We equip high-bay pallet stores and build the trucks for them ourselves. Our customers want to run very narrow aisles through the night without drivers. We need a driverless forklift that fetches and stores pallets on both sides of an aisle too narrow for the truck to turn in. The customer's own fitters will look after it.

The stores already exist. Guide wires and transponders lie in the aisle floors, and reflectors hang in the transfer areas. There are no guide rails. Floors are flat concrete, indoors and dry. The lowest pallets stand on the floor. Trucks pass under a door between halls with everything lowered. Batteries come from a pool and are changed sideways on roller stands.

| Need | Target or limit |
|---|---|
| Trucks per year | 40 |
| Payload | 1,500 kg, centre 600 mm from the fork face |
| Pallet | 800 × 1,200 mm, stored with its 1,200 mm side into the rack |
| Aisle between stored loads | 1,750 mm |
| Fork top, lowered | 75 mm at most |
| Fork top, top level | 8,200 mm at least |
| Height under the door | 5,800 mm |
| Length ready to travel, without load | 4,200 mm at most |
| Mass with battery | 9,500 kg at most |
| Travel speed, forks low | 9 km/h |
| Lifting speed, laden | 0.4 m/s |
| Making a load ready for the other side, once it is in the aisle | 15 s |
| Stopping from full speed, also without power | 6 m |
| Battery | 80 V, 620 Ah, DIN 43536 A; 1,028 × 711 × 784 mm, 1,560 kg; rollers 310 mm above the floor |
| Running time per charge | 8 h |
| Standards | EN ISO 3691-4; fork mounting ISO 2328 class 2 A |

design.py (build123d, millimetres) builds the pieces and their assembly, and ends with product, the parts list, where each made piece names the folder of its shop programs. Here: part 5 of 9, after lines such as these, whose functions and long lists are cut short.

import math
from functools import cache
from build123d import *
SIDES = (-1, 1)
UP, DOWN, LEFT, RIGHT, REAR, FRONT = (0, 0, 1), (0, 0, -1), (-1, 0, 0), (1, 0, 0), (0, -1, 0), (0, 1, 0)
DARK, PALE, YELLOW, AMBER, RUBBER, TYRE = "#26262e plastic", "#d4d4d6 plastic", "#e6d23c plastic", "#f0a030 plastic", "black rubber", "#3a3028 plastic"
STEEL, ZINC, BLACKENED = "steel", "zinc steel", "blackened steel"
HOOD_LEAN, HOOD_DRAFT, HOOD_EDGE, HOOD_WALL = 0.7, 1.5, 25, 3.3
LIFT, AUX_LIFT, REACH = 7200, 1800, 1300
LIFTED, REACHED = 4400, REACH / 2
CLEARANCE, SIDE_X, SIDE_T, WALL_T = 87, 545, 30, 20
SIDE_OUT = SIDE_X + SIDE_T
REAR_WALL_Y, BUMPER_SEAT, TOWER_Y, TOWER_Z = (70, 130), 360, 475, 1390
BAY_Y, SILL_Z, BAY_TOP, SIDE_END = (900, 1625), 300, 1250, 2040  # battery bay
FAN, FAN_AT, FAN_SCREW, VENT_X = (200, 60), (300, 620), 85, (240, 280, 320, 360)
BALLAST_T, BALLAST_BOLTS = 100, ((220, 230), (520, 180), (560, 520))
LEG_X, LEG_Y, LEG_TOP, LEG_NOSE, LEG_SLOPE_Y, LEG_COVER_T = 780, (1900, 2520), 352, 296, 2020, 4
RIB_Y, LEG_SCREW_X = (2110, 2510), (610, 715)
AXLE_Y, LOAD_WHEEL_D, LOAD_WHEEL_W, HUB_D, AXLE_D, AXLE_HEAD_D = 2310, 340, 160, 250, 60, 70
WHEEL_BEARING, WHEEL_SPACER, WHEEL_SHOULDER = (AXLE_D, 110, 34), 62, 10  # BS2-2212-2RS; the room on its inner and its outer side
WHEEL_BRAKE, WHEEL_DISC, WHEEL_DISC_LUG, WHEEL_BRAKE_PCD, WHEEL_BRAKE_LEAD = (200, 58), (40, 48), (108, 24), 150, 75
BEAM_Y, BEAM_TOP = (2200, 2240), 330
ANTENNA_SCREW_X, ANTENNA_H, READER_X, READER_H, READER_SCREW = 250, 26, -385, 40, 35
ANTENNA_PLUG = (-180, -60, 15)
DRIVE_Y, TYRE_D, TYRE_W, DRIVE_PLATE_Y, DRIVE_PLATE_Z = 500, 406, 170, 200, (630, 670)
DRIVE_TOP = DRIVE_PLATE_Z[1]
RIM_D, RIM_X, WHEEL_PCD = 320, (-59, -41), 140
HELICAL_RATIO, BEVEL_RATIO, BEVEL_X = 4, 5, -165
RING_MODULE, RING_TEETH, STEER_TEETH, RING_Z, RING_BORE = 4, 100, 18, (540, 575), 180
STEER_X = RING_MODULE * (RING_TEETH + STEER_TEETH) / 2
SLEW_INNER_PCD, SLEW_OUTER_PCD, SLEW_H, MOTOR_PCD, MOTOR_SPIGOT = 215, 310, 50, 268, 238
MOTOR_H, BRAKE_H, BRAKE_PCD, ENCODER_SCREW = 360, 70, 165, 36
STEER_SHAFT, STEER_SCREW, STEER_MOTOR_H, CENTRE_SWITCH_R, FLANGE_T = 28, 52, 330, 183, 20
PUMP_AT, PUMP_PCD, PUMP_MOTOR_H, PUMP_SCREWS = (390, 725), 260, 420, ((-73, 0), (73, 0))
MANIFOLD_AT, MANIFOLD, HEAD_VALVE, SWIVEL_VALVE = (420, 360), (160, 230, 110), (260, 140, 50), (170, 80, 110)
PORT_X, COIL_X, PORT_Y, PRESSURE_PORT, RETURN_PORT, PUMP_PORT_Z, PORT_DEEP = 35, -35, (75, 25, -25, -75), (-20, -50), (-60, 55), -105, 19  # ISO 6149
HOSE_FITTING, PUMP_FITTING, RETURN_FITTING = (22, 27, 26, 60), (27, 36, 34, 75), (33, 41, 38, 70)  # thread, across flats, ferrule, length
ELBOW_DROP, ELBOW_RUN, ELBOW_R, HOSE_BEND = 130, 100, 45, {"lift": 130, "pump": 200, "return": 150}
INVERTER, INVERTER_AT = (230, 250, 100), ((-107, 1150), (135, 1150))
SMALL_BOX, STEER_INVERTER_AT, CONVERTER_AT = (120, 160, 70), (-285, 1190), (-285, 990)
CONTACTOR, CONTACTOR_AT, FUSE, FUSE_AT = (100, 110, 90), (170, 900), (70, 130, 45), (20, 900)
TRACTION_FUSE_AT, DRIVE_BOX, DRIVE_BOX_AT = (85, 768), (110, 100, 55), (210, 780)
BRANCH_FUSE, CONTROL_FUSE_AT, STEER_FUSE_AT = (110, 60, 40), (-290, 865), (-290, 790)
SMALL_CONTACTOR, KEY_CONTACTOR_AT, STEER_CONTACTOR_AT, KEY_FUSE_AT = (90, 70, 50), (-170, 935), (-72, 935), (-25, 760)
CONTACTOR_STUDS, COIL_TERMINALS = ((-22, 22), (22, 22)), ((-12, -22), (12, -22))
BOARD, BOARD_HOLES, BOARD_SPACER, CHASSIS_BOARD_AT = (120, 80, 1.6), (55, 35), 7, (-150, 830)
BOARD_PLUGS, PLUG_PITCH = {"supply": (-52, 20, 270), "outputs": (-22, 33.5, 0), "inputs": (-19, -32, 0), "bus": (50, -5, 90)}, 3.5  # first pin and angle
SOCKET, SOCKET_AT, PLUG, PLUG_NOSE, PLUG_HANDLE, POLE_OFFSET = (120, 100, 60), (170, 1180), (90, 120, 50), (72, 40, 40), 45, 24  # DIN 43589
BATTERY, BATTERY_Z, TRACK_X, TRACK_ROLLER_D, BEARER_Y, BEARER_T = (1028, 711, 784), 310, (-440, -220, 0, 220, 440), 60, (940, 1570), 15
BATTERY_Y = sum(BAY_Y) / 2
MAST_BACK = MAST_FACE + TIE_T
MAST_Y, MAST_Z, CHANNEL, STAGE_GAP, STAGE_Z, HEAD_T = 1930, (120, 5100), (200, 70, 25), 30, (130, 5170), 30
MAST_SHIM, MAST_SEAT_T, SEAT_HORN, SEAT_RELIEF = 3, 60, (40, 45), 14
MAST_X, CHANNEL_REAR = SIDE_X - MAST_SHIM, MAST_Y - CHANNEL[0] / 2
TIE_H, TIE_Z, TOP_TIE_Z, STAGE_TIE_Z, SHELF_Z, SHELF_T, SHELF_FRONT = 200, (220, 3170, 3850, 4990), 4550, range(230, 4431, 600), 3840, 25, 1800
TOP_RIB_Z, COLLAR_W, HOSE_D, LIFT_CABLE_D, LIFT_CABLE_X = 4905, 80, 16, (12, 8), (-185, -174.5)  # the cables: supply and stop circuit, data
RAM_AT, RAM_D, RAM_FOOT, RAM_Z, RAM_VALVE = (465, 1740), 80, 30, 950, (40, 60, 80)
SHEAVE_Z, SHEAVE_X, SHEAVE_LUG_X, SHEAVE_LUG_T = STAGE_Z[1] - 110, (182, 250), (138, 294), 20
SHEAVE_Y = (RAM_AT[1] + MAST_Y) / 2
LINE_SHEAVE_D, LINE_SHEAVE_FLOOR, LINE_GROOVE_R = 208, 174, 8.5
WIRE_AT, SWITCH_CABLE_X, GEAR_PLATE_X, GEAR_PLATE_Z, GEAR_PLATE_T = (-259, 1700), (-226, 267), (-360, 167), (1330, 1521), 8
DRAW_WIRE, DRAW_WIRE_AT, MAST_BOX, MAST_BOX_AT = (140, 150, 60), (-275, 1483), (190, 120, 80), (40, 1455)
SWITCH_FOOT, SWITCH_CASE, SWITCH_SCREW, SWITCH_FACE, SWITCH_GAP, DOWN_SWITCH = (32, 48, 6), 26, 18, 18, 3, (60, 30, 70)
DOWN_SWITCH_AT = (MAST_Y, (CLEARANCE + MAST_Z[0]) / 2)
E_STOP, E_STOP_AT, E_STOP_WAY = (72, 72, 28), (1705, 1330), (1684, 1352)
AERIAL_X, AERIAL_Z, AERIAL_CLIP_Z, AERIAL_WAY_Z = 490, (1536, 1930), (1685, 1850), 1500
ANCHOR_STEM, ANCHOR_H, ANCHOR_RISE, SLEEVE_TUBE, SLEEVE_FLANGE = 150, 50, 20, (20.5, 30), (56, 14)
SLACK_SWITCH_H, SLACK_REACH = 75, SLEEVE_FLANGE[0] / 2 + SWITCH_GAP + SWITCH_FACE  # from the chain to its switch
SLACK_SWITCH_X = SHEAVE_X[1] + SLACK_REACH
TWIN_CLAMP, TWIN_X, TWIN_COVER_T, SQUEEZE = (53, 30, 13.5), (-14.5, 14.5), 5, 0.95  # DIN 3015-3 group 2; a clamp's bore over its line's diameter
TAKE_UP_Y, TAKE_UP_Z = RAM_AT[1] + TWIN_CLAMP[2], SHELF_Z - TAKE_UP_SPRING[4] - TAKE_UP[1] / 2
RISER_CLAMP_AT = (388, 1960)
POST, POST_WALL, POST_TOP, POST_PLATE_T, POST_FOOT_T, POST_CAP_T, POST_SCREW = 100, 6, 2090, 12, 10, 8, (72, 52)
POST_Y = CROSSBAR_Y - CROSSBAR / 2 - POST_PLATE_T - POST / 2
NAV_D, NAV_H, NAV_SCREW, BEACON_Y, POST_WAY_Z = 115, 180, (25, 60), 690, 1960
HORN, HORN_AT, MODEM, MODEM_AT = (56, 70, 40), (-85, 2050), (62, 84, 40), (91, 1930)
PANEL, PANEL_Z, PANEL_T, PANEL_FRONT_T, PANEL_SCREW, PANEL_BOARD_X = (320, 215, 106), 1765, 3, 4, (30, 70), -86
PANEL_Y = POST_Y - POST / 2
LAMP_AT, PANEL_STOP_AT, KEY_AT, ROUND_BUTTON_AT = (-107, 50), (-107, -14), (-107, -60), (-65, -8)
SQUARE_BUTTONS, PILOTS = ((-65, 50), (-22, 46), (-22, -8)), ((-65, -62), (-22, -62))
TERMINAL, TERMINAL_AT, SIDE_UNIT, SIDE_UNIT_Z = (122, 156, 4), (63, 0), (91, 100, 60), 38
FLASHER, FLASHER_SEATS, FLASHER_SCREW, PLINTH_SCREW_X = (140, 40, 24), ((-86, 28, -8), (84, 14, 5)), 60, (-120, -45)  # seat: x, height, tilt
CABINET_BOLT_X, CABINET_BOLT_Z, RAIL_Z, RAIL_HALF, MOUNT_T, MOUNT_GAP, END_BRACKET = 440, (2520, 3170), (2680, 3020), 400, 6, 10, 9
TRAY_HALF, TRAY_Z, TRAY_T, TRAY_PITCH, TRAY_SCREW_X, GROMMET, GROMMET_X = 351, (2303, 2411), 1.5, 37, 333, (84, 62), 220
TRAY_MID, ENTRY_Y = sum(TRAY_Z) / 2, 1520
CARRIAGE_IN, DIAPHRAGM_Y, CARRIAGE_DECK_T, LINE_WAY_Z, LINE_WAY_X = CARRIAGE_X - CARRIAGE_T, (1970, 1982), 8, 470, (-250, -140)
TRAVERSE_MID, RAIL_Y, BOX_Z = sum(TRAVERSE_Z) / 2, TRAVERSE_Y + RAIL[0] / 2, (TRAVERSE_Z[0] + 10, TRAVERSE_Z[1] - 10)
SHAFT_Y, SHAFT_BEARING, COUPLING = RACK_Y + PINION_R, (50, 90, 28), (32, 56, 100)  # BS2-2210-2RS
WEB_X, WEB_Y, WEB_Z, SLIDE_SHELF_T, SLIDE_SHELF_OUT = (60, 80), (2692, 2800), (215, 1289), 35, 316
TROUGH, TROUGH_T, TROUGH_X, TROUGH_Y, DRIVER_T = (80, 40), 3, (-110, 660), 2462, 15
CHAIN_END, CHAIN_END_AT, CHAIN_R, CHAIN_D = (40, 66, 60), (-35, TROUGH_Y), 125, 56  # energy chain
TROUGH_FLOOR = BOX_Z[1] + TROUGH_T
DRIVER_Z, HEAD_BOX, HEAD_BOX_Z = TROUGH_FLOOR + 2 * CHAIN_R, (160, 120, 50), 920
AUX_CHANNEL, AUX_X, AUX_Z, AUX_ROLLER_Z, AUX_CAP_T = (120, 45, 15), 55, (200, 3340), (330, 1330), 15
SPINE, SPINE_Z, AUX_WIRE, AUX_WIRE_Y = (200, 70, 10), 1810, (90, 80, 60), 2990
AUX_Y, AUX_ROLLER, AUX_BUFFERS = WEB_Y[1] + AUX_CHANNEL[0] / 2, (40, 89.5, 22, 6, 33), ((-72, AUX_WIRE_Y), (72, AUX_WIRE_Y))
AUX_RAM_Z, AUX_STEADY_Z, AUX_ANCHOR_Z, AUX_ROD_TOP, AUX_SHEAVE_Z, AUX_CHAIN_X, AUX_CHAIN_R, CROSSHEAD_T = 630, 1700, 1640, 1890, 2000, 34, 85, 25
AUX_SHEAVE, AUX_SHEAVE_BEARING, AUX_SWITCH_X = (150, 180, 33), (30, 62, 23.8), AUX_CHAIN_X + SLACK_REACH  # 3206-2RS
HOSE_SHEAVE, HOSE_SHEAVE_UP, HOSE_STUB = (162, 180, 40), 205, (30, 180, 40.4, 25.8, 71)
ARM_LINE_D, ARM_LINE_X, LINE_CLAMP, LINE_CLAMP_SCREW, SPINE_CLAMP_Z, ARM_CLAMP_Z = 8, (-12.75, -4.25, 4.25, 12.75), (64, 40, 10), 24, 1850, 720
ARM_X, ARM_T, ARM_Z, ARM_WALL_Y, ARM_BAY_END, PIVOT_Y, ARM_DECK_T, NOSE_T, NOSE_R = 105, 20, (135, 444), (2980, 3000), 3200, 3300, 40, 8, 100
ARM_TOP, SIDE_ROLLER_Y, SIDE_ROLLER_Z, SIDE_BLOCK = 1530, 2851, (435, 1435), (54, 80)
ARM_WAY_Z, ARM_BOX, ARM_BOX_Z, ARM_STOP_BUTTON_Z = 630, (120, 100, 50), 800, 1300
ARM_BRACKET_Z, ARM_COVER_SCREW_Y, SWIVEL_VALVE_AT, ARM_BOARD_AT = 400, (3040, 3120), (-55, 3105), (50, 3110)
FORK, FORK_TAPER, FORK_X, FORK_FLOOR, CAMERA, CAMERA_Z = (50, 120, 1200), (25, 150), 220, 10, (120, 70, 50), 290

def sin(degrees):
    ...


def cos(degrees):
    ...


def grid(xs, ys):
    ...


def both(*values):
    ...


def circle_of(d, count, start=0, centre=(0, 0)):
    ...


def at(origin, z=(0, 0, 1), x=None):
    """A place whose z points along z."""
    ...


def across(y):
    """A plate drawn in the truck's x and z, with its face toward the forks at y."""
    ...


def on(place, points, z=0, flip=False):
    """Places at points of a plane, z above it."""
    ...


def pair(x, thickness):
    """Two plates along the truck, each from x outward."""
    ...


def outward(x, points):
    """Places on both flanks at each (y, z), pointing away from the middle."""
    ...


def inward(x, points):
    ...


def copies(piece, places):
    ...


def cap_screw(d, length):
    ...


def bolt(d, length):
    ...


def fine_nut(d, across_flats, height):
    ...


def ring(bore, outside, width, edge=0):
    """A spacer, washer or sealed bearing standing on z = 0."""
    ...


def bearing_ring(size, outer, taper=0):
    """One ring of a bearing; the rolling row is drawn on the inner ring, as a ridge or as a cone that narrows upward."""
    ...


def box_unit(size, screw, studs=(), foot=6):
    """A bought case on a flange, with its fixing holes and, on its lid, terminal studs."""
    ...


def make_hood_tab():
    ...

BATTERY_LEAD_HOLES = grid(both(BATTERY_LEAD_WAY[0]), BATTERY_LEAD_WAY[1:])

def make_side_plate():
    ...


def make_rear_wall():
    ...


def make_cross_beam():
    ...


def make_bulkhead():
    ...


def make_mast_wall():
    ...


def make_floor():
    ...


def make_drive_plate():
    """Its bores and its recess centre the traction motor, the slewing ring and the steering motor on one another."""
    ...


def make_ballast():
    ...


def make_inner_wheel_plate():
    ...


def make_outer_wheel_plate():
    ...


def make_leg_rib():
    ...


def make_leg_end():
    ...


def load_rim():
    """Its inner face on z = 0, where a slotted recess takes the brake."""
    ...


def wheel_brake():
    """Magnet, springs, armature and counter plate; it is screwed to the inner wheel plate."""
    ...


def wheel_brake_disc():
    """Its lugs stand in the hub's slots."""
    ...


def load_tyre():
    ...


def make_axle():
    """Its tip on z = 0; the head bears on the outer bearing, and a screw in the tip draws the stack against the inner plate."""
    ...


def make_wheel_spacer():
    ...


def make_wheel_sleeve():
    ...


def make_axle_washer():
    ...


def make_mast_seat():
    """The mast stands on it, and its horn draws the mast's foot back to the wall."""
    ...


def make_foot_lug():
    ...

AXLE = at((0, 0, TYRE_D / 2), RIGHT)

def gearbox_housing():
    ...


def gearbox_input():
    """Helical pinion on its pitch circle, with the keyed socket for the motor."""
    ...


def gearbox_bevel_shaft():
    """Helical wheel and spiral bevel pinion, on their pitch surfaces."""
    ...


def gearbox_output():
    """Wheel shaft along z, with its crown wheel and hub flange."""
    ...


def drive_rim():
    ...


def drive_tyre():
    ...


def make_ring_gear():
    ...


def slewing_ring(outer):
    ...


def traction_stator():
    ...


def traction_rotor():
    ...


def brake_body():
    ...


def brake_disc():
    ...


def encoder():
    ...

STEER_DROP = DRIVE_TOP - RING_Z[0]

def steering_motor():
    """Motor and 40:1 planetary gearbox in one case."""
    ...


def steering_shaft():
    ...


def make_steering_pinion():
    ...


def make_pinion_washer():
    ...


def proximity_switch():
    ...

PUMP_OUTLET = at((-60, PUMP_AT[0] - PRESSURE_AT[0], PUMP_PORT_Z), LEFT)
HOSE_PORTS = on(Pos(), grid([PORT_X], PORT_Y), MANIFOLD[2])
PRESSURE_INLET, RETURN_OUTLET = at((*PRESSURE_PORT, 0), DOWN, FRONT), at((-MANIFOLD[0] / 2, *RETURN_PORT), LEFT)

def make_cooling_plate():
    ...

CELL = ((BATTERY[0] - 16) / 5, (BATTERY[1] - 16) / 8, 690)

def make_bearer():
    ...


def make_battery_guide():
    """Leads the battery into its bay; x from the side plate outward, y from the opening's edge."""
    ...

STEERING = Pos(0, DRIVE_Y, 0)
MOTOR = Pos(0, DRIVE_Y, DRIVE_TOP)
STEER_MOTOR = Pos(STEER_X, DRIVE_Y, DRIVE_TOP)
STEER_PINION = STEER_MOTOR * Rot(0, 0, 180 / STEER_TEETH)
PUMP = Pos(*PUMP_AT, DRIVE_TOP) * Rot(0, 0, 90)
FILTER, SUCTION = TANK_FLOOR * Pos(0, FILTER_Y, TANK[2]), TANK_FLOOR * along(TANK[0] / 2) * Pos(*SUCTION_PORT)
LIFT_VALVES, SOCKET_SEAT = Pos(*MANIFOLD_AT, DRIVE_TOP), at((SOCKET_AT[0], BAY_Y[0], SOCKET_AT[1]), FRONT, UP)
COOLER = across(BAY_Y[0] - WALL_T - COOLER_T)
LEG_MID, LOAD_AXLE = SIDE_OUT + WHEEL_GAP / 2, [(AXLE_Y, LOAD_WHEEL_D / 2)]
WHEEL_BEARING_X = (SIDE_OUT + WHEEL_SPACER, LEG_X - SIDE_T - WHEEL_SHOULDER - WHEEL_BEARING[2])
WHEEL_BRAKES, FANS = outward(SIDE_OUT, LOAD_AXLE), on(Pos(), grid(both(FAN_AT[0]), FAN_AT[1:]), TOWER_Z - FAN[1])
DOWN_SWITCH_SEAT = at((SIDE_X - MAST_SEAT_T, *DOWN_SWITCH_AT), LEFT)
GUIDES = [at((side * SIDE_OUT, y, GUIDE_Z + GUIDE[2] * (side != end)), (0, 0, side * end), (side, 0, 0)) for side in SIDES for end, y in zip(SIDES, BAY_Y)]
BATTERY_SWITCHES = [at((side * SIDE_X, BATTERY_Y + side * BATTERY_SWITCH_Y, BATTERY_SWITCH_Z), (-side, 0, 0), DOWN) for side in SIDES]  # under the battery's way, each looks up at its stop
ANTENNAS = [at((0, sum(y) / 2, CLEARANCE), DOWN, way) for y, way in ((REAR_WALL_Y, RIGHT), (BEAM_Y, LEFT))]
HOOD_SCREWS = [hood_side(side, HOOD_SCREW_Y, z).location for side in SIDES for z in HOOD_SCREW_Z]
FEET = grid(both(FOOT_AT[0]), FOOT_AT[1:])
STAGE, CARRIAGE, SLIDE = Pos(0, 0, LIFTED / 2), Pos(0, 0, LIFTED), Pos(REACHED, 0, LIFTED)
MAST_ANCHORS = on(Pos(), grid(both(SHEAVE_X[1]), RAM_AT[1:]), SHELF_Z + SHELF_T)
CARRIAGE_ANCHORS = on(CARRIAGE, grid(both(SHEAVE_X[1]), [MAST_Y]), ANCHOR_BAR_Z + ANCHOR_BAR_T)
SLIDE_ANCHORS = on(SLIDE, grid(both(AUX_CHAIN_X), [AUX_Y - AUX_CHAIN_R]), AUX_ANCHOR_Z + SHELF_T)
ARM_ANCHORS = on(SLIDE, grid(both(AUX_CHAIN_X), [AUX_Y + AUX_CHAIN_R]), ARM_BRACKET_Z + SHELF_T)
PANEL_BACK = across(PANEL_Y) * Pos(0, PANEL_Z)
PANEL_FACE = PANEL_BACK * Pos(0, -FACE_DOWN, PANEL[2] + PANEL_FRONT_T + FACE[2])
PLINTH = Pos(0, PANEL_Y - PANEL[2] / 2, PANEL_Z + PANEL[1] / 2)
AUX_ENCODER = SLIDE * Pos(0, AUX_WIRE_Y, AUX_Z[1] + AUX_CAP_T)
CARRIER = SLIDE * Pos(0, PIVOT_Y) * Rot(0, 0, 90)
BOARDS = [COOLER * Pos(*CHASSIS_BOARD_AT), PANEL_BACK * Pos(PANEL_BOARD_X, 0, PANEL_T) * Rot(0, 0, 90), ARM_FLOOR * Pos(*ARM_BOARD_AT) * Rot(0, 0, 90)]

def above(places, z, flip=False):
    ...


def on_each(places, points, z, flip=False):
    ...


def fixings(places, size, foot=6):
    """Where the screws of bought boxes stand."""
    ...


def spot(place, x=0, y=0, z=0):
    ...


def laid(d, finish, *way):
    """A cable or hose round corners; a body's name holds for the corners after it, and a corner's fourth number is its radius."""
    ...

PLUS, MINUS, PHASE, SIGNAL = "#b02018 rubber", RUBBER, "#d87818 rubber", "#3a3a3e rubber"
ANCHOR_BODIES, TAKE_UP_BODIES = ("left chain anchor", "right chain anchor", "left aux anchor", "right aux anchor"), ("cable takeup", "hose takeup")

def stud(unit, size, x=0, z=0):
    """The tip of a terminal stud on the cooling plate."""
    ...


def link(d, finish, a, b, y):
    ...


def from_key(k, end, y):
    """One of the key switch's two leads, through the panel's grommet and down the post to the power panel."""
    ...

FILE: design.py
def power_cables():
    traction, pump = ([stud(unit, INVERTER, x, -95) for x in range(-80, 81, 40)] for unit in INVERTER_AT)
    steering = [stud(STEER_INVERTER_AT, SMALL_BOX, x, 50) for x in (-30, 0, 30)]
    converter = [stud(CONVERTER_AT, SMALL_BOX, x, -50) for x in (-30, 0, 30)]
    fuse, contactor = [stud(FUSE_AT, FUSE, z=z) for z in (40, -40)], [stud(CONTACTOR_AT, CONTACTOR, z=z) for z in (-30, 30)]
    traction_fuse = [stud(TRACTION_FUSE_AT, FUSE, z=z) for z in (-40, 40)]
    control_fuse, steering_fuse, key_fuse = ([stud(unit, BRANCH_FUSE, x) for x in (25, -25)] for unit in (CONTROL_FUSE_AT, STEER_FUSE_AT, KEY_FUSE_AT))
    key_contactor, steering_contactor = ([stud(unit, SMALL_CONTACTOR, *p) for p in CONTACTOR_STUDS] for unit in (KEY_CONTACTOR_AT, STEER_CONTACTOR_AT))
    key_coil = [spot(COOLER * Pos(*KEY_CONTACTOR_AT), *p, SMALL_CONTACTOR[2]) for p in COIL_TERMINALS]
    pole_x, pole_z, plug_y = -2 * CELL[0] - 60, BATTERY_Z + CELL[2] + 28, BAY_Y[0] + SOCKET[2] / 2
    poles, (left, right) = [BATTERY_Y + y for y in both(3.5 * CELL[1])], (SOCKET_AT[0] - SOCKET[1] / 2 - PLUG[1], SOCKET_AT[0] + SOCKET[1] / 2)
    minus_z, plus_z = (SOCKET_AT[1] + z for z in both(POLE_OFFSET))
    return [
        laid(18, PLUS, (pole_x, poles[0], pole_z), (pole_x, poles[0], 1115), (-350, poles[0], 1115), "battery plug", (-120, plug_y, plus_z), (left, plug_y, plus_z)),
        laid(18, MINUS, (pole_x, poles[1], pole_z), (pole_x, poles[1], 1115), (-250, 1300, 1115), "battery plug", (-120, plug_y, minus_z), (left, plug_y, minus_z)),
        laid(18, PLUS, (right, plug_y, plus_z), (420, plug_y, plus_z), (420, 728, plus_z), (fuse[0][0], 728, plus_z), (fuse[0][0], 728, fuse[0][2]), fuse[0]),
        laid(18, MINUS, (right, plug_y, minus_z), (420, plug_y, minus_z), (420, 690, 1180), (pump[4][0], 690, 1180), (pump[4][0], 690, pump[4][2]), pump[4]),
        link(18, PLUS, fuse[1], contactor[0], 700), link(18, PLUS, contactor[1], pump[3], 690),
        laid(14, PLUS, contactor[1], (contactor[1][0], 715, contactor[1][2]), (115, 728, 830), (traction_fuse[0][0], 757, traction_fuse[0][2]), traction_fuse[0]),
        laid(14, PLUS, traction_fuse[1], *[(x, 672, z) for x, z in (traction_fuse[1][::2], (traction[1][0], traction_fuse[1][2]), traction[1][::2])], traction[1]), link(14, MINUS, pump[4], traction[0], 622),
        link(6, PLUS, fuse[1], steering_fuse[0], 762), link(6, PLUS, steering_fuse[1], steering_contactor[1], 782), link(6, PLUS, steering_contactor[0], steering[1], 728),
        link(6, MINUS, traction[0], steering[0], 720),
        link(6, PLUS, fuse[1], control_fuse[0], 772), link(6, PLUS, control_fuse[1], key_contactor[1], 748), link(6, PLUS, key_contactor[0], converter[2], 758),
        link(6, MINUS, traction[0], converter[1], 728),
        link(3, PLUS, fuse[1], key_fuse[1], 790), from_key(0, key_fuse[0], 752), from_key(1, key_coil[1], 756), link(3, MINUS, key_coil[0], converter[1], 768),
        *[laid(12, PHASE, a, (a[0], 700, a[2]), (x, 700, 905), (x, DRIVE_Y + 140, 905)) for a, x in zip(traction[2:], (-45, -22, 0))],
        *[laid(14, PHASE, a, (a[0], y, a[2]), (a[0], y, 958), (PUMP_AT[0] - 138, y, 958)) for a, y in zip(pump[:3], (678, 692, 706))],
        laid(10, PHASE, steering[2], (steering[2][0], 735, 1240), (-120, 700, 1240), (STEER_X, 620, 1240), (STEER_X, 620, 890), (STEER_X, DRIVE_Y + 62, 890))]


def lane_at(lane):
    """Eight lanes rise behind each post of the window plate, in two columns of four."""
    return 396 + 16 * (lane // 4), 1790 - 19 * (lane % 4)


def to_cabinet(side, lane, rail, x, half):
    """Up behind the window plate, through tray and cabinet floor, to the underside of a unit on a rail."""
    (column, y), entry, step = lane_at(lane), side * (GROMMET_X - 23 + 16 * (lane % 4)), 22 * (lane // 4) - 12
    z, deep, front = TRAY_MID + step, ENTRY_Y + step, 1490 + step
    end = [(entry, deep, 2520), (x, 1605, RAIL_Z[0] - 100), (x, 1605, RAIL_Z[0] - half)] if rail == 0 else [(entry, deep, 2500), (entry, front, 2580), (entry, front, 2790), (x, 1580, 2870), (x, 1580, RAIL_Z[1] - half)]
    if rail == 0 and side * x < -150:  # to the far side, in front of the others
        end = [(entry, deep, 2590), (x, deep, 2590), (x, 1575, 2590), (x, 1575, RAIL_Z[0] - half)]
    return [(side * column, y, z), (entry, y, z), (entry, deep, z), *end]


def trunk(side, lane, *unit, start=815):
    """From the drive compartment over the battery to the cabinet."""
    (column, y), x, z = lane_at(lane), side * (484 + 18 * (lane // 4)), 1150 + 20 * (lane % 4)
    return [(x, start, z), (x, 1100, z), (side * column, 1400, z), (side * column, y, z), *to_cabinet(side, lane, *unit)]


def from_box(side, lane, *unit):
    """From the terminal box to the cabinet."""
    (column, y), x, z = lane_at(lane), MAST_BOX_AT[0] + side * 20 * lane, 1230 + 20 * lane
    return [(x, 1736, MAST_BOX_AT[1] - MAST_BOX[1] / 2), (x, 1736, z), (side * column, y, z), *to_cabinet(side, lane, *unit)]


def half_turn(body, frame, x, y, z):
    """Over the top from the strand at the first y to that at the second."""
    middle, radius = sum(y) / 2, (y[1] - y[0]) / 2
    return [[body, spot(frame, x, middle - radius * cos(a), z + radius * sin(a)), [0, round(sin(a), 3), round(cos(a), 3)]] for a in range(0, 181, 45)]


def over_sheave(x, radius=MAST_Y - SHEAVE_Y):
    return half_turn("stage", STAGE, x, [SHEAVE_Y + y for y in both(radius)], SHEAVE_Z)


def flank(x, y, z, top):
    """From a port of the head valves up the slide's flank."""
    return [(x, WEB_Y[0], z), (x, y, z), (x, y, top)]


def joined_up(*parts):
    """One cable from laid lengths and from the points between them."""
    return {**parts[0], "through": [point for part in parts for point in (part["through"] if isinstance(part, dict) else part)]}


def energy_chain(y):
    start, bow, low = CHAIN_END_AT[0] + CHAIN_END[0] / 2, REACH / 2 - 10, TROUGH_FLOOR + CHAIN_END[2] - CHAIN_D / 2
    turn = [["carriage", spot(CARRIAGE, bow + CHAIN_R * sin(a), y, low + CHAIN_R * (1 - cos(a))), [round(cos(a), 3), 0, round(sin(a), 3)]] for a in range(0, 181, 45)]
    return [["carriage", spot(CARRIAGE, start, y, low), RIGHT], *turn, ["slide", spot(SLIDE, start, y, low + 2 * CHAIN_R), LEFT]]


def to_head(d, finish, k, x, *start):
    """Up the mast to a take-up, over a sheave, down into the carriage, through the energy chain and down the slide's left flank: two hoses, then two cables."""
    y, lane, low = TROUGH_Y + (19, 2.5, -12, -23)[k], (-110, -127, -142, -153)[k], TROUGH_FLOOR + CHAIN_END[2] - CHAIN_D / 2
    riser, high, drop, entry = -SHEAVE_X[0] if k < 2 else x, low + 2 * CHAIN_R, 2750 + 18 * min(k, 2), HEAD_BOX_Z + 75 - 18 * k
    on_carriage = [(x, MAST_Y, 750), (x, MAST_Y, LINE_WAY_Z), *[(x, y, LINE_WAY_Z)] * (x != riser), (riser, y, LINE_WAY_Z), (riser, y, low), (CHAIN_END_AT[0], y, low)]
    down = flank(-110 - 10 * k, drop, 760 - 40 * k, 0)[1::-1] if k < 2 else [(lane, drop, entry), (lane, 2667, entry), (-HEAD_BOX[0] / 2, 2667, entry)]
    on_slide = [(CHAIN_END_AT[0], y, high), (lane, y, high), (lane, drop, high), *down]
    return joined_up(laid(d, finish, *start, TAKE_UP_BODIES[k < 2], (x, RAM_AT[1], TAKE_UP_Z - 160, 130), (x, RAM_AT[1], TAKE_UP_Z + 30)), over_sheave(x, (LINE_SHEAVE_FLOOR + d) / 2),
                     laid(d, finish, "carriage", *[spot(CARRIAGE, *p) for p in on_carriage]), energy_chain(y), laid(d, finish, "slide", *[spot(SLIDE, *p) for p in on_slide]))


def to_arm(finish, k, start, *end):
    """Up the slide's right flank to the clamp on the spine, over the hose sheave, and by the clamp on the arm through its wall."""
    x, strands, cross = ARM_LINE_X[k], [AUX_Y + y for y in both(AUX_CHAIN_R)], 1530 + 15 * k
    spine, wall = WEB_Y[1] - SPINE[1] + SPINE[2] + LINE_CLAMP[2], ARM_WALL_Y[0] - LINE_CLAMP[2]
    up = [*start, (*start[-1][:2], cross), (x, 2690, cross), (x, 2690, SPINE_Z - 35), (x, spine, SPINE_Z - 35), (x, spine, SPINE_CLAMP_Z + 40)]
    down = [(x, wall, ARM_CLAMP_Z + 40), (x, wall, ARM_WAY_Z), (x, 3036, ARM_WAY_Z), *end]
    return joined_up(laid(ARM_LINE_D, finish, "slide", *[spot(SLIDE, *p) for p in up]), half_turn("aux ram", SLIDE, x, strands, AUX_SHEAVE_Z + HOSE_SHEAVE_UP),
                     laid(ARM_LINE_D, finish, "arm", *[spot(SLIDE, *p) for p in down]))


def pin(board, plug, way):
    x, y, angle = BOARD_PLUGS[plug]
    return spot(BOARDS[board] * Pos(x, y, BOARD_SPACER + BOARD[2]) * Rot(0, 0, angle), way * PLUG_PITCH)


def in_arm(point, z=None):
    """A point of the arm from the slide's own zero."""
    return point[0] - REACHED, point[1], z or point[2] - LIFTED

def control_cables():
    before = lambda point, y: (point[0], y, point[2])
    to_board = lambda plug, way, *start: laid(5, SIGNAL, *start, before(pin(0, plug, way), 790), pin(0, plug, way))
    box_left, box_right, box_low = MAST_BOX_AT[0] - MAST_BOX[0] / 2, MAST_BOX_AT[0] + MAST_BOX[0] / 2, MAST_BOX_AT[1] - MAST_BOX[1] / 2
    on_slide = lambda d, body, *points: laid(d, SIGNAL, body, *[spot(SLIDE, *p) for p in points])
    buttons, panel_y, stop = [ROUND_BUTTON_AT, *SQUARE_BUTTONS], PANEL_Y - 47, spot(PANEL_FACE, *PANEL_STOP_AT, -30)
    rise = lambda plug, way, z: (in_arm(pin(2, plug, way)), in_arm(pin(2, plug, way), z))
    rail_link = lambda a, b, z, y: laid(6, SIGNAL, (a, y, z[0]), (a, y, 2770), (b, y, 2890), (b, y, z[1]))
    rail_bridge = lambda rail, a, b: laid(6, SIGNAL, *[(x, 1590, RAIL_Z[rail] + z) for x, z in (a, (a[0], 115), (b[0], 115), b)])
    stop_box = lambda x, z: spot(COOLER, DRIVE_BOX_AT[0] + x, DRIVE_BOX_AT[1] + z, DRIVE_BOX[2])
    up_to_box = lambda x, y, z: [(x, y, z), (x, y, box_low)]
    head_box = lambda x, y, z: [(HEAD_BOX[0] / 2, 2667, HEAD_BOX_Z + z), (x, 2667, HEAD_BOX_Z + z), (x, y, HEAD_BOX_Z + z)]
    switch_y, switch_end, under = AUX_Y - AUX_CHAIN_R, AUX_ANCHOR_Z - SLACK_SWITCH_H, DOWN_SWITCH_AT[1]
    # Units in the cabinet: rail, x of the terminal, half height
    strip, breakers, relays, brakes = ((lambda x, h=half: (0, x, h)) for half in (30, 42.5, 50, 62.5))
    computer, network, safety, radio = ((lambda x, h=half: (1, x, h)) for half in (85, 65, 55, 55))
    return [
        # supply and bus trunks
        laid(12, RUBBER, (CONVERTER_AT[0] - SMALL_BOX[0] / 2, 815, 1040), (-502, 815, 1040), *trunk(-1, 4, *breakers(40))),
        laid(12, RUBBER, pin(0, "supply", 2.5), before(pin(0, "supply", 2.5), 745), (-460, 745, 840), (-460, 745, 1170), *trunk(-1, 5, *strip(-260))),
        laid(12, RUBBER, *from_box(-1, 2, *strip(-200))), laid(8, SIGNAL, *from_box(-1, 3, *network(-15))),
        laid(10, RUBBER, pin(1, "supply", 2.5), before(pin(1, "supply", 2.5), panel_y), (0, panel_y, PANEL_Z), (0, POST_Y - 15, PANEL_Z), (0, POST_Y - 15, 1335), (502, 770, 1335), *trunk(1, 4, *strip(-100), start=770)),
        laid(8, SIGNAL, (0, POST_Y + 8, POST_TOP), (0, POST_Y + 8, 1355), (502, 810, 1355), *trunk(1, 6, *network(15), start=810)),
        laid(6, RUBBER, (-9, POST_Y, POST_TOP), (-9, POST_Y, 1355), (-484, 815, 1355), *trunk(-1, 0, *strip(-140))),
        laid(6, SIGNAL, (AERIAL_X, 1620, AERIAL_Z[0]), (AERIAL_X, 1620, AERIAL_WAY_Z), (AERIAL_X, 1686, AERIAL_WAY_Z), (418, 1686, AERIAL_WAY_Z), (*lane_at(7), 1570), *to_cabinet(1, 7, *radio(360))),
        # stop circuit: to the safety controller from rear scanner, traction encoder, steering encoder, panel button and terminal box
        laid(10, RUBBER, (-70, 30, 340), (-115, 30, 340), (-115, 30, 235), (-115, 160, 235), (-115, 160, 1190), (-210, 400, 1190), (-210, 710, 1190), *trunk(-1, 6, *safety(140), start=710)),
        laid(8, SIGNAL, (-21, DRIVE_Y - 20, 1125), (-75, DRIVE_Y - 40, 1125), (-75, DRIVE_Y - 40, 1210), (-200, 706, 1210), *trunk(-1, 7, *safety(165), start=706)),
        laid(8, SIGNAL, (STEER_X + 29, DRIVE_Y, 1025), (330, DRIVE_Y, 1025), (330, 590, 1025), (505, 595, 1025), (505, 595, 1170), *trunk(1, 1, *safety(200))),
        laid(4, SIGNAL, stop, before(stop, panel_y - 18), (6.5, panel_y - 18, PANEL_Z - 5), (6.5, POST_Y - 26, PANEL_Z - 5), (6.5, POST_Y - 26, 1315), (502, 790, 1315), *trunk(1, 5, *safety(225), start=790)),
        laid(12, RUBBER, *from_box(1, 2, *safety(250))),
        # stop circuit: from relays and brake module to the terminal box and the drive junction box, and on to contactors, brake, inverters and valve supply
        laid(12, RUBBER, *from_box(1, 3, *brakes(330))), laid(8, RUBBER, *from_box(-1, 1, *relays(170))),
        laid(12, RUBBER, (DRIVE_BOX_AT[0] + DRIVE_BOX[0] / 2, 852, DRIVE_BOX_AT[1] + 28), (484, 858, DRIVE_BOX_AT[1] + 28), *trunk(1, 0, *relays(230), start=858)),
        laid(5, SIGNAL, stop_box(35, 35), before(stop_box(35, 35), 788), (DRIVE_BOX_AT[0] + 35, 788, 930), (CONTACTOR_AT[0] + CONTACTOR[0] / 2, 788, 930)),
        link(5, SIGNAL, stop_box(-25, 35), spot(COOLER * Pos(*STEER_CONTACTOR_AT), *COIL_TERMINALS[1], SMALL_CONTACTOR[2]), 740),
        laid(6, SIGNAL, stop_box(20, -30), before(stop_box(20, -30), 770), (150, 590, 800), (150, 590, 1075), (82, DRIVE_Y + 48, 1075)),
        link(6, SIGNAL, stop_box(20, 20), (235, 765, 1130), 742), link(6, SIGNAL, (50, 765, 1228), (-40, 765, 1228), 742), link(6, SIGNAL, (-180, 765, 1160), (-250, 795, 1130), 742),
        to_board("supply", 0.5, stop_box(-25, -10), before(stop_box(-25, -10), 782), (-180, 782, 770), (-202, 745, 800)),
        # cabinet: breakers to every unit, relays and brake module to each other and to the safety controller, strip to computer, and the network
        *[rail_link(a[1], b[1], (RAIL_Z[0] + a[2], RAIL_Z[1] - b[2]), 1605) for a, b in ((strip(-300), computer(-260)), (breakers(15), computer(-90)), (breakers(35), network(-5)),
                                                                                         (breakers(90), safety(115)), (relays(260), safety(280)), (brakes(345), safety(300)))],
        *[rail_bridge(a[0], a[1:], b[1:]) for a, b in ((strip(-70), breakers(0)), (breakers(120), relays(205)), (computer(-90), network(-12)), (network(12), safety(105)), (relays(275), brakes(325)))],
        rail_link(105, 344, (RAIL_Z[0] + breakers(0)[2], RAIL_Z[1] - radio(0)[2]), 1615),
        laid(6, SIGNAL, *[(x, 1570, RAIL_Z[1] + z) for x, z in (network(0)[1:], (0, 115), (352, 115), radio(352)[1:])]),
        # drive compartment
        laid(6, SIGNAL, (-29, DRIVE_Y, 1125), (-150, DRIVE_Y, 1125), (-150, 765, 1125)),
        link(6, SIGNAL, (-60, 765, 1250), (70, 765, 1250), 740), link(6, SIGNAL, (-180, 765, 1200), (-250, 795, 1170), 740),
        to_board("bus", 2.5, (-87, 765, 1120), (-87, 735, 1120), (-87, 735, 860)),
        to_board("outputs", 10.5, (FAN[0] / 2 - FAN_AT[0], 660, 1360), (-165, 660, 1360), (-165, 660, 945), (-140, 740, 945)), laid(5, SIGNAL, *[(x, 570, 1360) for x in both(FAN_AT[0] - FAN[0] / 2)]),
        to_board("bus", 0.5, spot(ANTENNAS[0], *ANTENNA_PLUG), (-180, 180, 72), (-180, 180, 825), (-180, 650, 825)), laid(6, SIGNAL, (READER_X + 50, 100, 70), (-270, 100, 74)),
        to_board("inputs", 2.5, (0, DRIVE_Y - CENTRE_SWITCH_R, DRIVE_TOP + 25), (0, DRIVE_Y - CENTRE_SWITCH_R, 805), (-150, 330, 805)),
        *[to_board("outputs", 2 * k + 0.5, (x, y, z), (x, y, 880 + 8 * k), (290, 345, 880 + 8 * k), (-170 + 7 * k, 345, 880 + 8 * k), (-170 + 7 * k, 700, 880 + 8 * k))
          for k, (x, y, z) in enumerate(spot(LIFT_VALVES, COIL_X, v, MANIFOLD[2] + 66) for v in PORT_Y)],
        # mast
        *[laid(6, SIGNAL, (side * MAST_X, *E_STOP_WAY), (MAST_BOX_AT[0] + side * 70, *E_STOP_WAY), (MAST_BOX_AT[0] + side * 70, E_STOP_WAY[0], box_low)) for side in SIDES],
        *[laid(6, SIGNAL, (x, y, z), (x, y, way_z), (way_x, BEARER_Y[1] - 60, way_z), (way_x, 1700, way_z), *up_to_box(MAST_BOX_AT[0] + side * 50, 1700, way_z))
          for side, (x, y, z), (way_x, way_z) in zip(SIDES, [spot(switch, SWITCH_FOOT[0] / 2, z=18) for switch in BATTERY_SWITCHES], BATTERY_LEAD_HOLES)],
        *[laid(6, SIGNAL, (box_left if x < 0 else box_right, 1745, 1400), (x, 1745, 1400), (x, 1745, 2250), (x, 1803, 2300), (x, 1803, 2600),
               *[(side * SLACK_SWITCH_X, RAM_AT[1], z) for z in (3100, SHELF_Z - SLACK_SWITCH_H)]) for side, x in zip(SIDES, SWITCH_CABLE_X)],
        laid(6, SIGNAL, (DRAW_WIRE_AT[0] + DRAW_WIRE[0] / 2, 1700, 1500), (box_left, 1700, 1500)),
        # from the front, along cross beam and mast seats, below the lowered stage
        laid(10, SIGNAL, (-70, 2280, 340), (-115, 2280, 340), (-115, 2280, 235), (-115, 2165, 235), (-115, 2165, under), (-478, 2165, under), (-478, 1700, under), *up_to_box(MAST_BOX_AT[0] - 30, 1700, under)),
        laid(6, SIGNAL, spot(ANTENNAS[1], *ANTENNA_PLUG), (180, 2130, 72), (180, 2130, 114), (388, 2130, 114), (388, 1720, 114), *up_to_box(MAST_BOX_AT[0] + 25, 1720, 114)),
        *[laid(8, SIGNAL, *[(side * x, AXLE_Y, LOAD_WHEEL_D / 2 + WHEEL_BRAKE_LEAD) for x in (SIDE_OUT, 515)], (side * 515, AXLE_Y, BEAM_TOP + 12), (side * 515, 2150, BEAM_TOP + 12), (side * 515, 2150, 170),
               (lane, 2110, under), (lane, 1712, under), *up_to_box(MAST_BOX_AT[0] + side * 10, 1712, under)) for side, lane in zip(SIDES, (-466, 402))],
        laid(6, SIGNAL, (440, MAST_Y - DOWN_SWITCH[0] / 2, under), (440, 1690, under), *up_to_box(MAST_BOX_AT[0] + 35, 1690, under)),
        # head; a bow under the take-up gives its travel
        *[to_head(d, finish, 2 + k, v - SHEAVE_X[0], (box_left, RAM_AT[1], 1413 + 13 * k), (x, RAM_AT[1], 1413 + 13 * k), (x, RAM_AT[1], 2500), (v - SHEAVE_X[0], RAM_AT[1], 3130, 100),
                  (v + 25, RAM_AT[1], 3300, 80)) for k, (d, finish, x, v) in enumerate(zip(LIFT_CABLE_D, (RUBBER, SIGNAL), LIFT_CABLE_X, TWIN_X))],
        on_slide(6, "slide", *head_box(110, 2667, -45)[:2], (110, 2667, TRAVERSE_MID + HEAD_VALVE[1] / 2)),
        on_slide(6, "slide", *head_box(140, 2742, -25), (140, 2742, 1470), (28, SHAFT_Y + 8, 1470)),
        on_slide(6, "slide", (28, SHAFT_Y - 8, 1480), *[(x, y, z) for x, y, z in ((70, 2715, 1480), (70, 2715, AUX_Z[1] + 55), (0, 2850, AUX_Z[1] + 55), (0, AUX_WIRE_Y - AUX_WIRE[1] / 2, AUX_Z[1] + 55))]),
        on_slide(6, "slide", *head_box(148, switch_y, 18), *[(x, switch_y, z) for x, z in ((148, 1500), (AUX_SWITCH_X + 8, 1500), (AUX_SWITCH_X + 8, switch_end))]),
        on_slide(6, "slide", *[(x, switch_y, z) for x, z in ((-AUX_SWITCH_X, switch_end), (-AUX_SWITCH_X, 1500), (AUX_SWITCH_X - 8, 1500), (AUX_SWITCH_X - 8, switch_end))]),
        *[to_arm(SIGNAL, 2 + k, head_box(125, 2757 + 12 * k, 44 - 12 * k), (ARM_LINE_X[2 + k], 3036, ARM_BOX_Z - ARM_BOX[1] / 2)) for k in range(2)],
        on_slide(6, "arm", (0, 3015, ARM_BOX_Z + ARM_BOX[1] / 2), (0, 3015, ARM_STOP_BUTTON_Z - E_STOP[1] / 2)),
        on_slide(10, "arm", (32, 3036, ARM_BOX_Z - ARM_BOX[1] / 2), (32, 3036, 600), *rise("supply", 2.5, 500)[::-1]),
        *[on_slide(4, "arm", *rise("outputs", 2 * k + 0.5, 375), (SWIVEL_VALVE_AT[0], SWIVEL_VALVE_AT[1] + y, 375), (SWIVEL_VALVE_AT[0], SWIVEL_VALVE_AT[1] + y, 351)) for k, y in enumerate(both(30))],
        on_slide(5, "arm", *rise("bus", 1.5, 384), (15, PIVOT_Y - 56, 384)),
        joined_up(on_slide(6, "arm", *rise("supply", -0.5, 530), (0, PIVOT_Y, 530), (0, PIVOT_Y, 560)),
                  laid(6, SIGNAL, "carrier", *[spot(CARRIER, 0, y, z) for y, z in ((0, 590), (0, 630), (185, 630), (185, CAMERA_Z + CAMERA[1] / 2))])),
        joined_up(on_slide(6, "arm", (0, ARM_WALL_Y[1] + ARM_BOX[2], ARM_BOX_Z + 30), (0, PIVOT_Y, ARM_BOX_Z + 30), (0, PIVOT_Y, ARM_BOX_Z)),
                  laid(6, SIGNAL, "carrier", *[spot(CARRIER, 0, y, z) for y, z in ((0, 670), (0, 642), (196, 642), (196, CAMERA_Z + CAMERA[1] / 2))])),
        # post and panel
        *[laid(3, SIGNAL, spot(PANEL_FACE, x, y, -30), pin(1, "inputs", k + 5)) for k, (x, y) in enumerate(buttons)],
        *[laid(3, SIGNAL, spot(PANEL_FACE, x, y, -30), pin(1, "outputs", 2 * k + 0.5)) for k, (x, y) in enumerate(PILOTS)], laid(3, SIGNAL, spot(PANEL_FACE, *LAMP_AT, -30), pin(1, "outputs", 10.5)),
        laid(5, SIGNAL, *[spot(PANEL_FACE, TERMINAL_AT[0] - 30, 30, z) for z in (-35, -55)], before(pin(1, "bus", 1.5), panel_y + 12), pin(1, "bus", 1.5)), laid(5, SIGNAL, spot(PANEL_BACK, PANEL[0] / 2 - 14, SIDE_UNIT_Z, PANEL[2] / 2), pin(1, "inputs", 9)),
        *[laid(4, SIGNAL, spot(PLINTH, x, 0, height), spot(PLINTH, x, 0, -35), pin(1, "outputs", 2 * k + 4.5)) for k, (x, height, _) in enumerate(FLASHER_SEATS)],
        laid(3, SIGNAL, (HORN_AT[0], POST_Y + 10, HORN_AT[1] - 20), (HORN_AT[0], POST_Y - 70, HORN_AT[1] - 20), (-5, POST_Y - 70, POST_WAY_Z), (-5, POST_Y - 35, POST_WAY_Z),
             (-5, POST_Y - 35, PANEL_Z + 6), (-5, panel_y + 6, PANEL_Z + 6), pin(1, "outputs", 8.5)),
        laid(5, SIGNAL, (MODEM_AT[0], POST_Y + 10, MODEM_AT[1]), (MODEM_AT[0], POST_Y - 75, MODEM_AT[1]), (7.5, POST_Y - 75, POST_WAY_Z), (7.5, POST_Y - 24, POST_WAY_Z),
             (7.5, POST_Y - 24, PANEL_Z + 1), (7.5, panel_y - 15, PANEL_Z + 1), (-30, panel_y - 15, PANEL_Z + 45), before(pin(1, "bus", 1.5), panel_y - 15), pin(1, "bus", 1.5)),
        laid(4, SIGNAL, (0, BEACON_Y, TOWER_Z), (0, BEACON_Y, 1340), (-170, BEACON_Y, 1340), (-170, BEACON_Y, 920), before(pin(0, "outputs", 8.5), 790), pin(0, "outputs", 8.5))]


def hoses():
    port, pump_z = spot(SUCTION, z=25), 545
    on_slide = lambda d, body, *points: laid(d, RUBBER, body, *[spot(SLIDE, *p) for p in points])
    outlet, inlet = spot(PUMP * PUMP_OUTLET, z=PUMP_FITTING[3]), spot(LIFT_VALVES * PRESSURE_INLET, ELBOW_RUN, z=ELBOW_DROP)
    back, head = spot(LIFT_VALVES * RETURN_OUTLET, z=RETURN_FITTING[3]), spot(FILTER, 40, -22, 49)
    ferrules, riser, clamp_y = [spot(LIFT_VALVES * place, z=HOSE_FITTING[3]) for place in HOSE_PORTS], RISER_CLAMP_AT[0], MAST_BACK + TWIN_CLAMP[2]
    forward = lambda k: [ferrules[k], *[(x, y, 1140 + 22 * k, HOSE_BEND["lift"]) for x, y in (ferrules[k][:2], (ferrules[k][0], 1000), (320, 1300))]]
    return [
        laid(50, RUBBER, port, (-110, *port[1:]), (85, 715, port[2]), (235, PUMP_AT[1], pump_z), (PUMP_AT[0] - 65, PUMP_AT[1], pump_z)),
        laid(28, RUBBER, outlet, (outlet[0], outlet[1] - 25, outlet[2], HOSE_BEND["pump"]), (inlet[0], inlet[1] + 25, inlet[2], HOSE_BEND["pump"]), inlet),
        laid(32, RUBBER, back, *[(x, back[1], z, HOSE_BEND["return"]) for x, z in ((100, back[2]), (100, head[2]), (-248, head[2]))], head),
        *[laid(20, RUBBER, *forward(k), (320, RAM_AT[1], 1140 + 22 * k), (310 - 30 * k, RAM_AT[1], RAM_Z + 50), (side * (RAM_AT[0] - RAM_D / 2 - RAM_VALVE[0]), RAM_AT[1], RAM_Z + 50))
          for k, side in enumerate((1, -1))],
        # up behind the window plate, through the clamp there, and in a bow to the take-up
        *[to_head(HOSE_D, RUBBER, k, SHEAVE_X[0] - v, *forward(k + 2), (320, 1716 - 18 * k, 1184 + 22 * k),
                  *[(riser - v, y, z) for y, z in ((1716 - 18 * k, 1330), (1700, 1600), (clamp_y, 1880), (clamp_y, 2040))], (riser - v, 1700, 2700, 130), (20 - v, RAM_AT[1], 3050, 130))
          for k, v in enumerate(TWIN_X)],
        *[on_slide(12, "slide", *flank(92 + 16 * k, 2735, 800, 1400 + 30 * k), (43, SHAFT_Y, 1400 + 30 * k)) for k in range(2)],
        on_slide(14, "slide", (46, WEB_Y[0], 700), (46, 2748, 700), (15, AUX_Y - RAM_D / 2 - RAM_VALVE[0], 690)),
        *[to_arm(RUBBER, k, flank(92 + 16 * k, 2757, 700, 0)[:2], (*port, 520), (*port, ARM_Z[0] + ARM_DECK_T + SWIVEL_VALVE[2])) for k, port in enumerate(((-78, 3042), (-28, 3058)))],
        *[on_slide(10, "arm", (-15, 3178, z), (25, 3178, z), (25, PIVOT_Y - 72, z)) for z in (230, 265)]]


def chains():
    """Leaf chains LH 1244 in the mast and LH 1044 in the head, and the energy chain 25 x 57, R 125, along the traverse; all drawn round"""
    top = lambda place, body, way: [[body, spot(place, z=ANCHOR_RISE + ANCHOR_H), way]]
    aux = lambda x: half_turn("aux ram", SLIDE, x, [AUX_Y + y for y in both(AUX_CHAIN_R)], AUX_SHEAVE_Z)
    ways = [top(a, body, UP) + over_sheave(x) + top(b, "carriage", DOWN) for body, a, x, b in zip(ANCHOR_BODIES[:2], MAST_ANCHORS, both(SHEAVE_X[1]), CARRIAGE_ANCHORS)]
    ways += [top(a, body, UP) + aux(x) + top(b, "arm", DOWN) for body, a, x, b in zip(ANCHOR_BODIES[2:], SLIDE_ANCHORS, both(AUX_CHAIN_X), ARM_ANCHORS)]
    wires = [laid(2, STEEL, (*WIRE_AT, DRAW_WIRE_AT[1] + DRAW_WIRE[1] / 2 + 47), "stage", spot(STAGE, *WIRE_AT, STAGE_Z[1])),
             laid(2, STEEL, "slide", spot(AUX_ENCODER), "arm", spot(SLIDE, 0, AUX_WIRE_Y, ARM_TOP))]
    return [{"d": 20, "finish": BLACKENED, "through": way} for way in ways] + wires + [{"d": CHAIN_D, "finish": DARK, "through": energy_chain(TROUGH_Y)}]


if __name__ == "__main__":
    assembly = Compound(children=[
        # Chassis weldment
        *copies(make_side_plate(), pair(SIDE_X, SIDE_T)),  # Side plate
        Pos(0, 0, CLEARANCE) * make_floor(),  # Floor-1
        across(BAY_Y[0]) * make_bulkhead(),  # Bulkhead-1
        across(BAY_Y[1] + WALL_T) * make_mast_wall(),  # Mast wall-1
        across(REAR_WALL_Y[1]) * make_rear_wall(),  # Rear wall-1
        *copies(make_bearer(), [across(y + BEARER_T) for y in BEARER_Y]),  # Bearer
        Pos(0, 0, DRIVE_PLATE_Z[0]) * make_drive_plate(),  # Drive plate-1
        *copies(make_inner_wheel_plate(), pair(SIDE_X, SIDE_T)),  # Inner wheel plate
        across(BEAM_Y[1]) * make_cross_beam(),  # Cross beam-1
        *copies(make_leg_rib(), [Pos(x, 0) * across(y + WALL_T / 2) for x, y in grid(both(LEG_MID), RIB_Y)]),  # Leg rib
        *copies(make_leg_end(), [Pos(x, 0) * across(LEG_Y[0] + WALL_T) for x in both(LEG_MID)]),  # Leg end
        *copies(make_outer_wheel_plate(), pair(LEG_X - SIDE_T, SIDE_T)),  # Outer wheel plate
        *copies(make_foot_lug(), [Pos(x, y, CLEARANCE) * Rot(0, 0, 180 * (x < 0)) for x, y in FEET]),  # Foot lug
        *copies(make_hood_tab(), above(HOOD_SCREWS, -HOOD_WALL - 8)),  # Hood tab
        *copies(make_mast_seat(), pair(SIDE_X - MAST_SEAT_T, MAST_SEAT_T)),  # Mast seat
        *copies(make_battery_guide(), GUIDES),  # Battery guide
        DOWN_SWITCH_SEAT * box_unit(DOWN_SWITCH, 4),  # Mast down switch-1
        *copies(cap_screw(4, 16), fixings([DOWN_SWITCH_SEAT], DOWN_SWITCH)),  # Switch screw

        # Load wheels
        *copies(load_rim(), outward(LEG_MID - LOAD_WHEEL_W / 2, LOAD_AXLE)),  # Wheel hub
        *copies(load_tyre(), outward(LEG_MID - LOAD_WHEEL_W / 2, LOAD_AXLE)),  # Load tyre
        *copies(bearing_ring(WHEEL_BEARING, False), [place for x in WHEEL_BEARING_X for place in outward(x, LOAD_AXLE)]),  # Wheel bearing inner ring
        *copies(bearing_ring(WHEEL_BEARING, True), [place for x in WHEEL_BEARING_X for place in outward(x, LOAD_AXLE)]),  # Wheel bearing outer ring
        *copies(make_wheel_sleeve(), outward(WHEEL_BEARING_X[0] + WHEEL_BEARING[2], LOAD_AXLE)),  # Wheel sleeve
        *copies(make_wheel_spacer(), outward(SIDE_OUT, LOAD_AXLE)),  # Wheel spacer
        *copies(wheel_brake(), WHEEL_BRAKES),  # Wheel brake magnet
        *copies(wheel_brake_disc(), WHEEL_BRAKES),  # Wheel brake disc
        *copies(cap_screw(10, 45), on_each(WHEEL_BRAKES, circle_of(WHEEL_BRAKE_PCD, 4, 45), -SIDE_T, True)),  # Wheel brake screw
        *copies(make_axle(), outward(SIDE_X + 1, LOAD_AXLE)),  # Axle
        *copies(make_axle_washer(), inward(SIDE_X, LOAD_AXLE)),  # Axle washer
        *copies(bolt(16, 35), inward(SIDE_X - 8, LOAD_AXLE)),  # Wheel bolt

        # Ballast, drive unit and steering
        *copies(make_ballast(), pair(SIDE_X - BALLAST_T, BALLAST_T)),  # Ballast
        *copies(bolt(20, 70), outward(SIDE_OUT, BALLAST_BOLTS)),  # Ballast bolt
        STEERING * gearbox_housing(),  # Gearbox housing-1
        STEERING * gearbox_input(),  # Gearbox input-1
        STEERING * Pos(BEVEL_X, 0) * gearbox_bevel_shaft(),  # Bevel shaft-1
        STEERING * AXLE * gearbox_output(),  # Wheel shaft-1
        *copies(ring(45, 85, 19, 1), [STEERING * Pos(x, 0, z) for x, z in ((0, 520.1), (0, 540.9), (BEVEL_X, 345.1), (BEVEL_X, 420.9))]),  # Upright shaft bearing
        STEERING * AXLE * Pos(0, 0, -240.1) * ring(50, 90, 22, 1),  # Inner wheel shaft bearing-1
        STEERING * AXLE * Pos(0, 0, -115) * ring(60, 110, 24, 1),  # Outer wheel shaft bearing-1
        STEERING * AXLE * Pos(0, 0, -88) * ring(59.9, 90, 10),  # Wheel shaft seal-1
        STEERING * AXLE * drive_rim(),  # Drive rim-1
        STEERING * AXLE * drive_tyre(),  # Drive tyre-1
        *copies(bolt(16, 35), on(STEERING * AXLE, circle_of(WHEEL_PCD, 5), RIM_X[1])),  # Wheel bolt
        STEERING * Pos(0, 0, RING_Z[0]) * make_ring_gear(),  # Ring gear-1
        STEERING * Pos(0, -CENTRE_SWITCH_R, RING_Z[1]) * bolt(10, 16),  # Centre mark-1
        STEERING * Pos(0, 0, RING_Z[1]) * slewing_ring(False),  # Slewing inner ring-1
        STEERING * Pos(0, 0, RING_Z[1]) * slewing_ring(True),  # Slewing outer ring-1
        *copies(cap_screw(12, 110), on(STEERING, circle_of(SLEW_INNER_PCD, 8, 22.5), RING_Z[1] + SLEW_H)),  # Ring gear screw
        *copies(cap_screw(12, 70), on(MOTOR, circle_of(SLEW_OUTER_PCD, 8, 22.5))),  # Slewing screw
        MOTOR * traction_stator(),  # Traction stator-1
        MOTOR * traction_rotor(),  # Traction rotor-1
        *copies(cap_screw(10, 40), on(MOTOR, circle_of(MOTOR_PCD, 4, 45), FLANGE_T)),  # Motor screw

        MOTOR * Pos(0, 0, MOTOR_H) * brake_body(),  # Brake magnet-1
        MOTOR * Pos(0, 0, MOTOR_H) * brake_disc(),  # Brake disc-1
        *copies(cap_screw(8, 85), on(MOTOR, circle_of(BRAKE_PCD, 3, 90), MOTOR_H + BRAKE_H)),  # Brake screw
        MOTOR * Pos(0, 0, MOTOR_H + BRAKE_H) * encoder(),  # Traction encoder-1
        *copies(cap_screw(4, 12), on(MOTOR * Pos(0, 0, MOTOR_H + BRAKE_H), grid(both(ENCODER_SCREW), [0]), 3)),  # Cap screw M4x12
        STEER_MOTOR * steering_motor(),  # Steering motor-1
        STEER_PINION * steering_shaft(),  # Steering shaft-1
        STEER_PINION * Pos(0, 0, -STEER_DROP) * make_steering_pinion(),  # Steering pinion-1
        STEER_PINION * Pos(0, 0, -STEER_DROP - 4) * make_pinion_washer(),  # Pinion washer-1
        STEER_PINION * at((0, 0, -STEER_DROP - 4), DOWN) * cap_screw(8, 20),  # Cap screw M8x20-1
        STEER_MOTOR * Pos(0, 0, STEER_MOTOR_H) * encoder(),  # Steering encoder-1
        *copies(cap_screw(4, 12), on(STEER_MOTOR * Pos(0, 0, STEER_MOTOR_H), grid(both(ENCODER_SCREW), [0]), 3)),  # Cap screw M4x12
        *copies(cap_screw(10, 40), on(STEER_MOTOR, grid(both(STEER_SCREW), both(STEER_SCREW)), FLANGE_T)),  # Motor screw
        MOTOR * Pos(0, -CENTRE_SWITCH_R) * proximity_switch(),  # Centre switch-1
        MOTOR * Pos(0, -CENTRE_SWITCH_R) * fine_nut(18, 24, 4),  # Centre switch nut-1

        # Power electronics and hydraulics
        across(BAY_Y[0] - WALL_T) * make_cooling_plate(),  # Cooling plate-1
        COOLER * Pos(*INVERTER_AT[0]) * box_unit(INVERTER, 6, grid((-80, -40, 0, 40, 80), [-95])),  # Traction inverter-1
        *copies(cap_screw(6, 16), fixings([COOLER * Pos(*INVERTER_AT[0])], INVERTER)),  # Cap screw M6x16
        COOLER * Pos(*INVERTER_AT[1]) * box_unit(INVERTER, 6, grid((-80, -40, 0, 40, 80), [-95])),  # Pump inverter-1
        *copies(cap_screw(6, 16), fixings([COOLER * Pos(*INVERTER_AT[1])], INVERTER)),  # Cap screw M6x16
        COOLER * Pos(*STEER_INVERTER_AT) * box_unit(SMALL_BOX, 6, grid((-30, 0, 30), [50])),  # Steering inverter-1
        *copies(cap_screw(6, 16), fixings([COOLER * Pos(*STEER_INVERTER_AT)], SMALL_BOX)),  # Cap screw M6x16
        COOLER * Pos(*CONVERTER_AT) * box_unit(SMALL_BOX, 6, grid((-30, 0, 30), [-50])),  # Converter-1
        *copies(cap_screw(6, 16), fixings([COOLER * Pos(*CONVERTER_AT)], SMALL_BOX)),  # Cap screw M6x16
        COOLER * Pos(*CONTACTOR_AT) * box_unit(CONTACTOR, 6, grid([0], both(30))),  # Contactor-1
        *copies(cap_screw(6, 16), fixings([COOLER * Pos(*CONTACTOR_AT)], CONTACTOR)),  # Cap screw M6x16
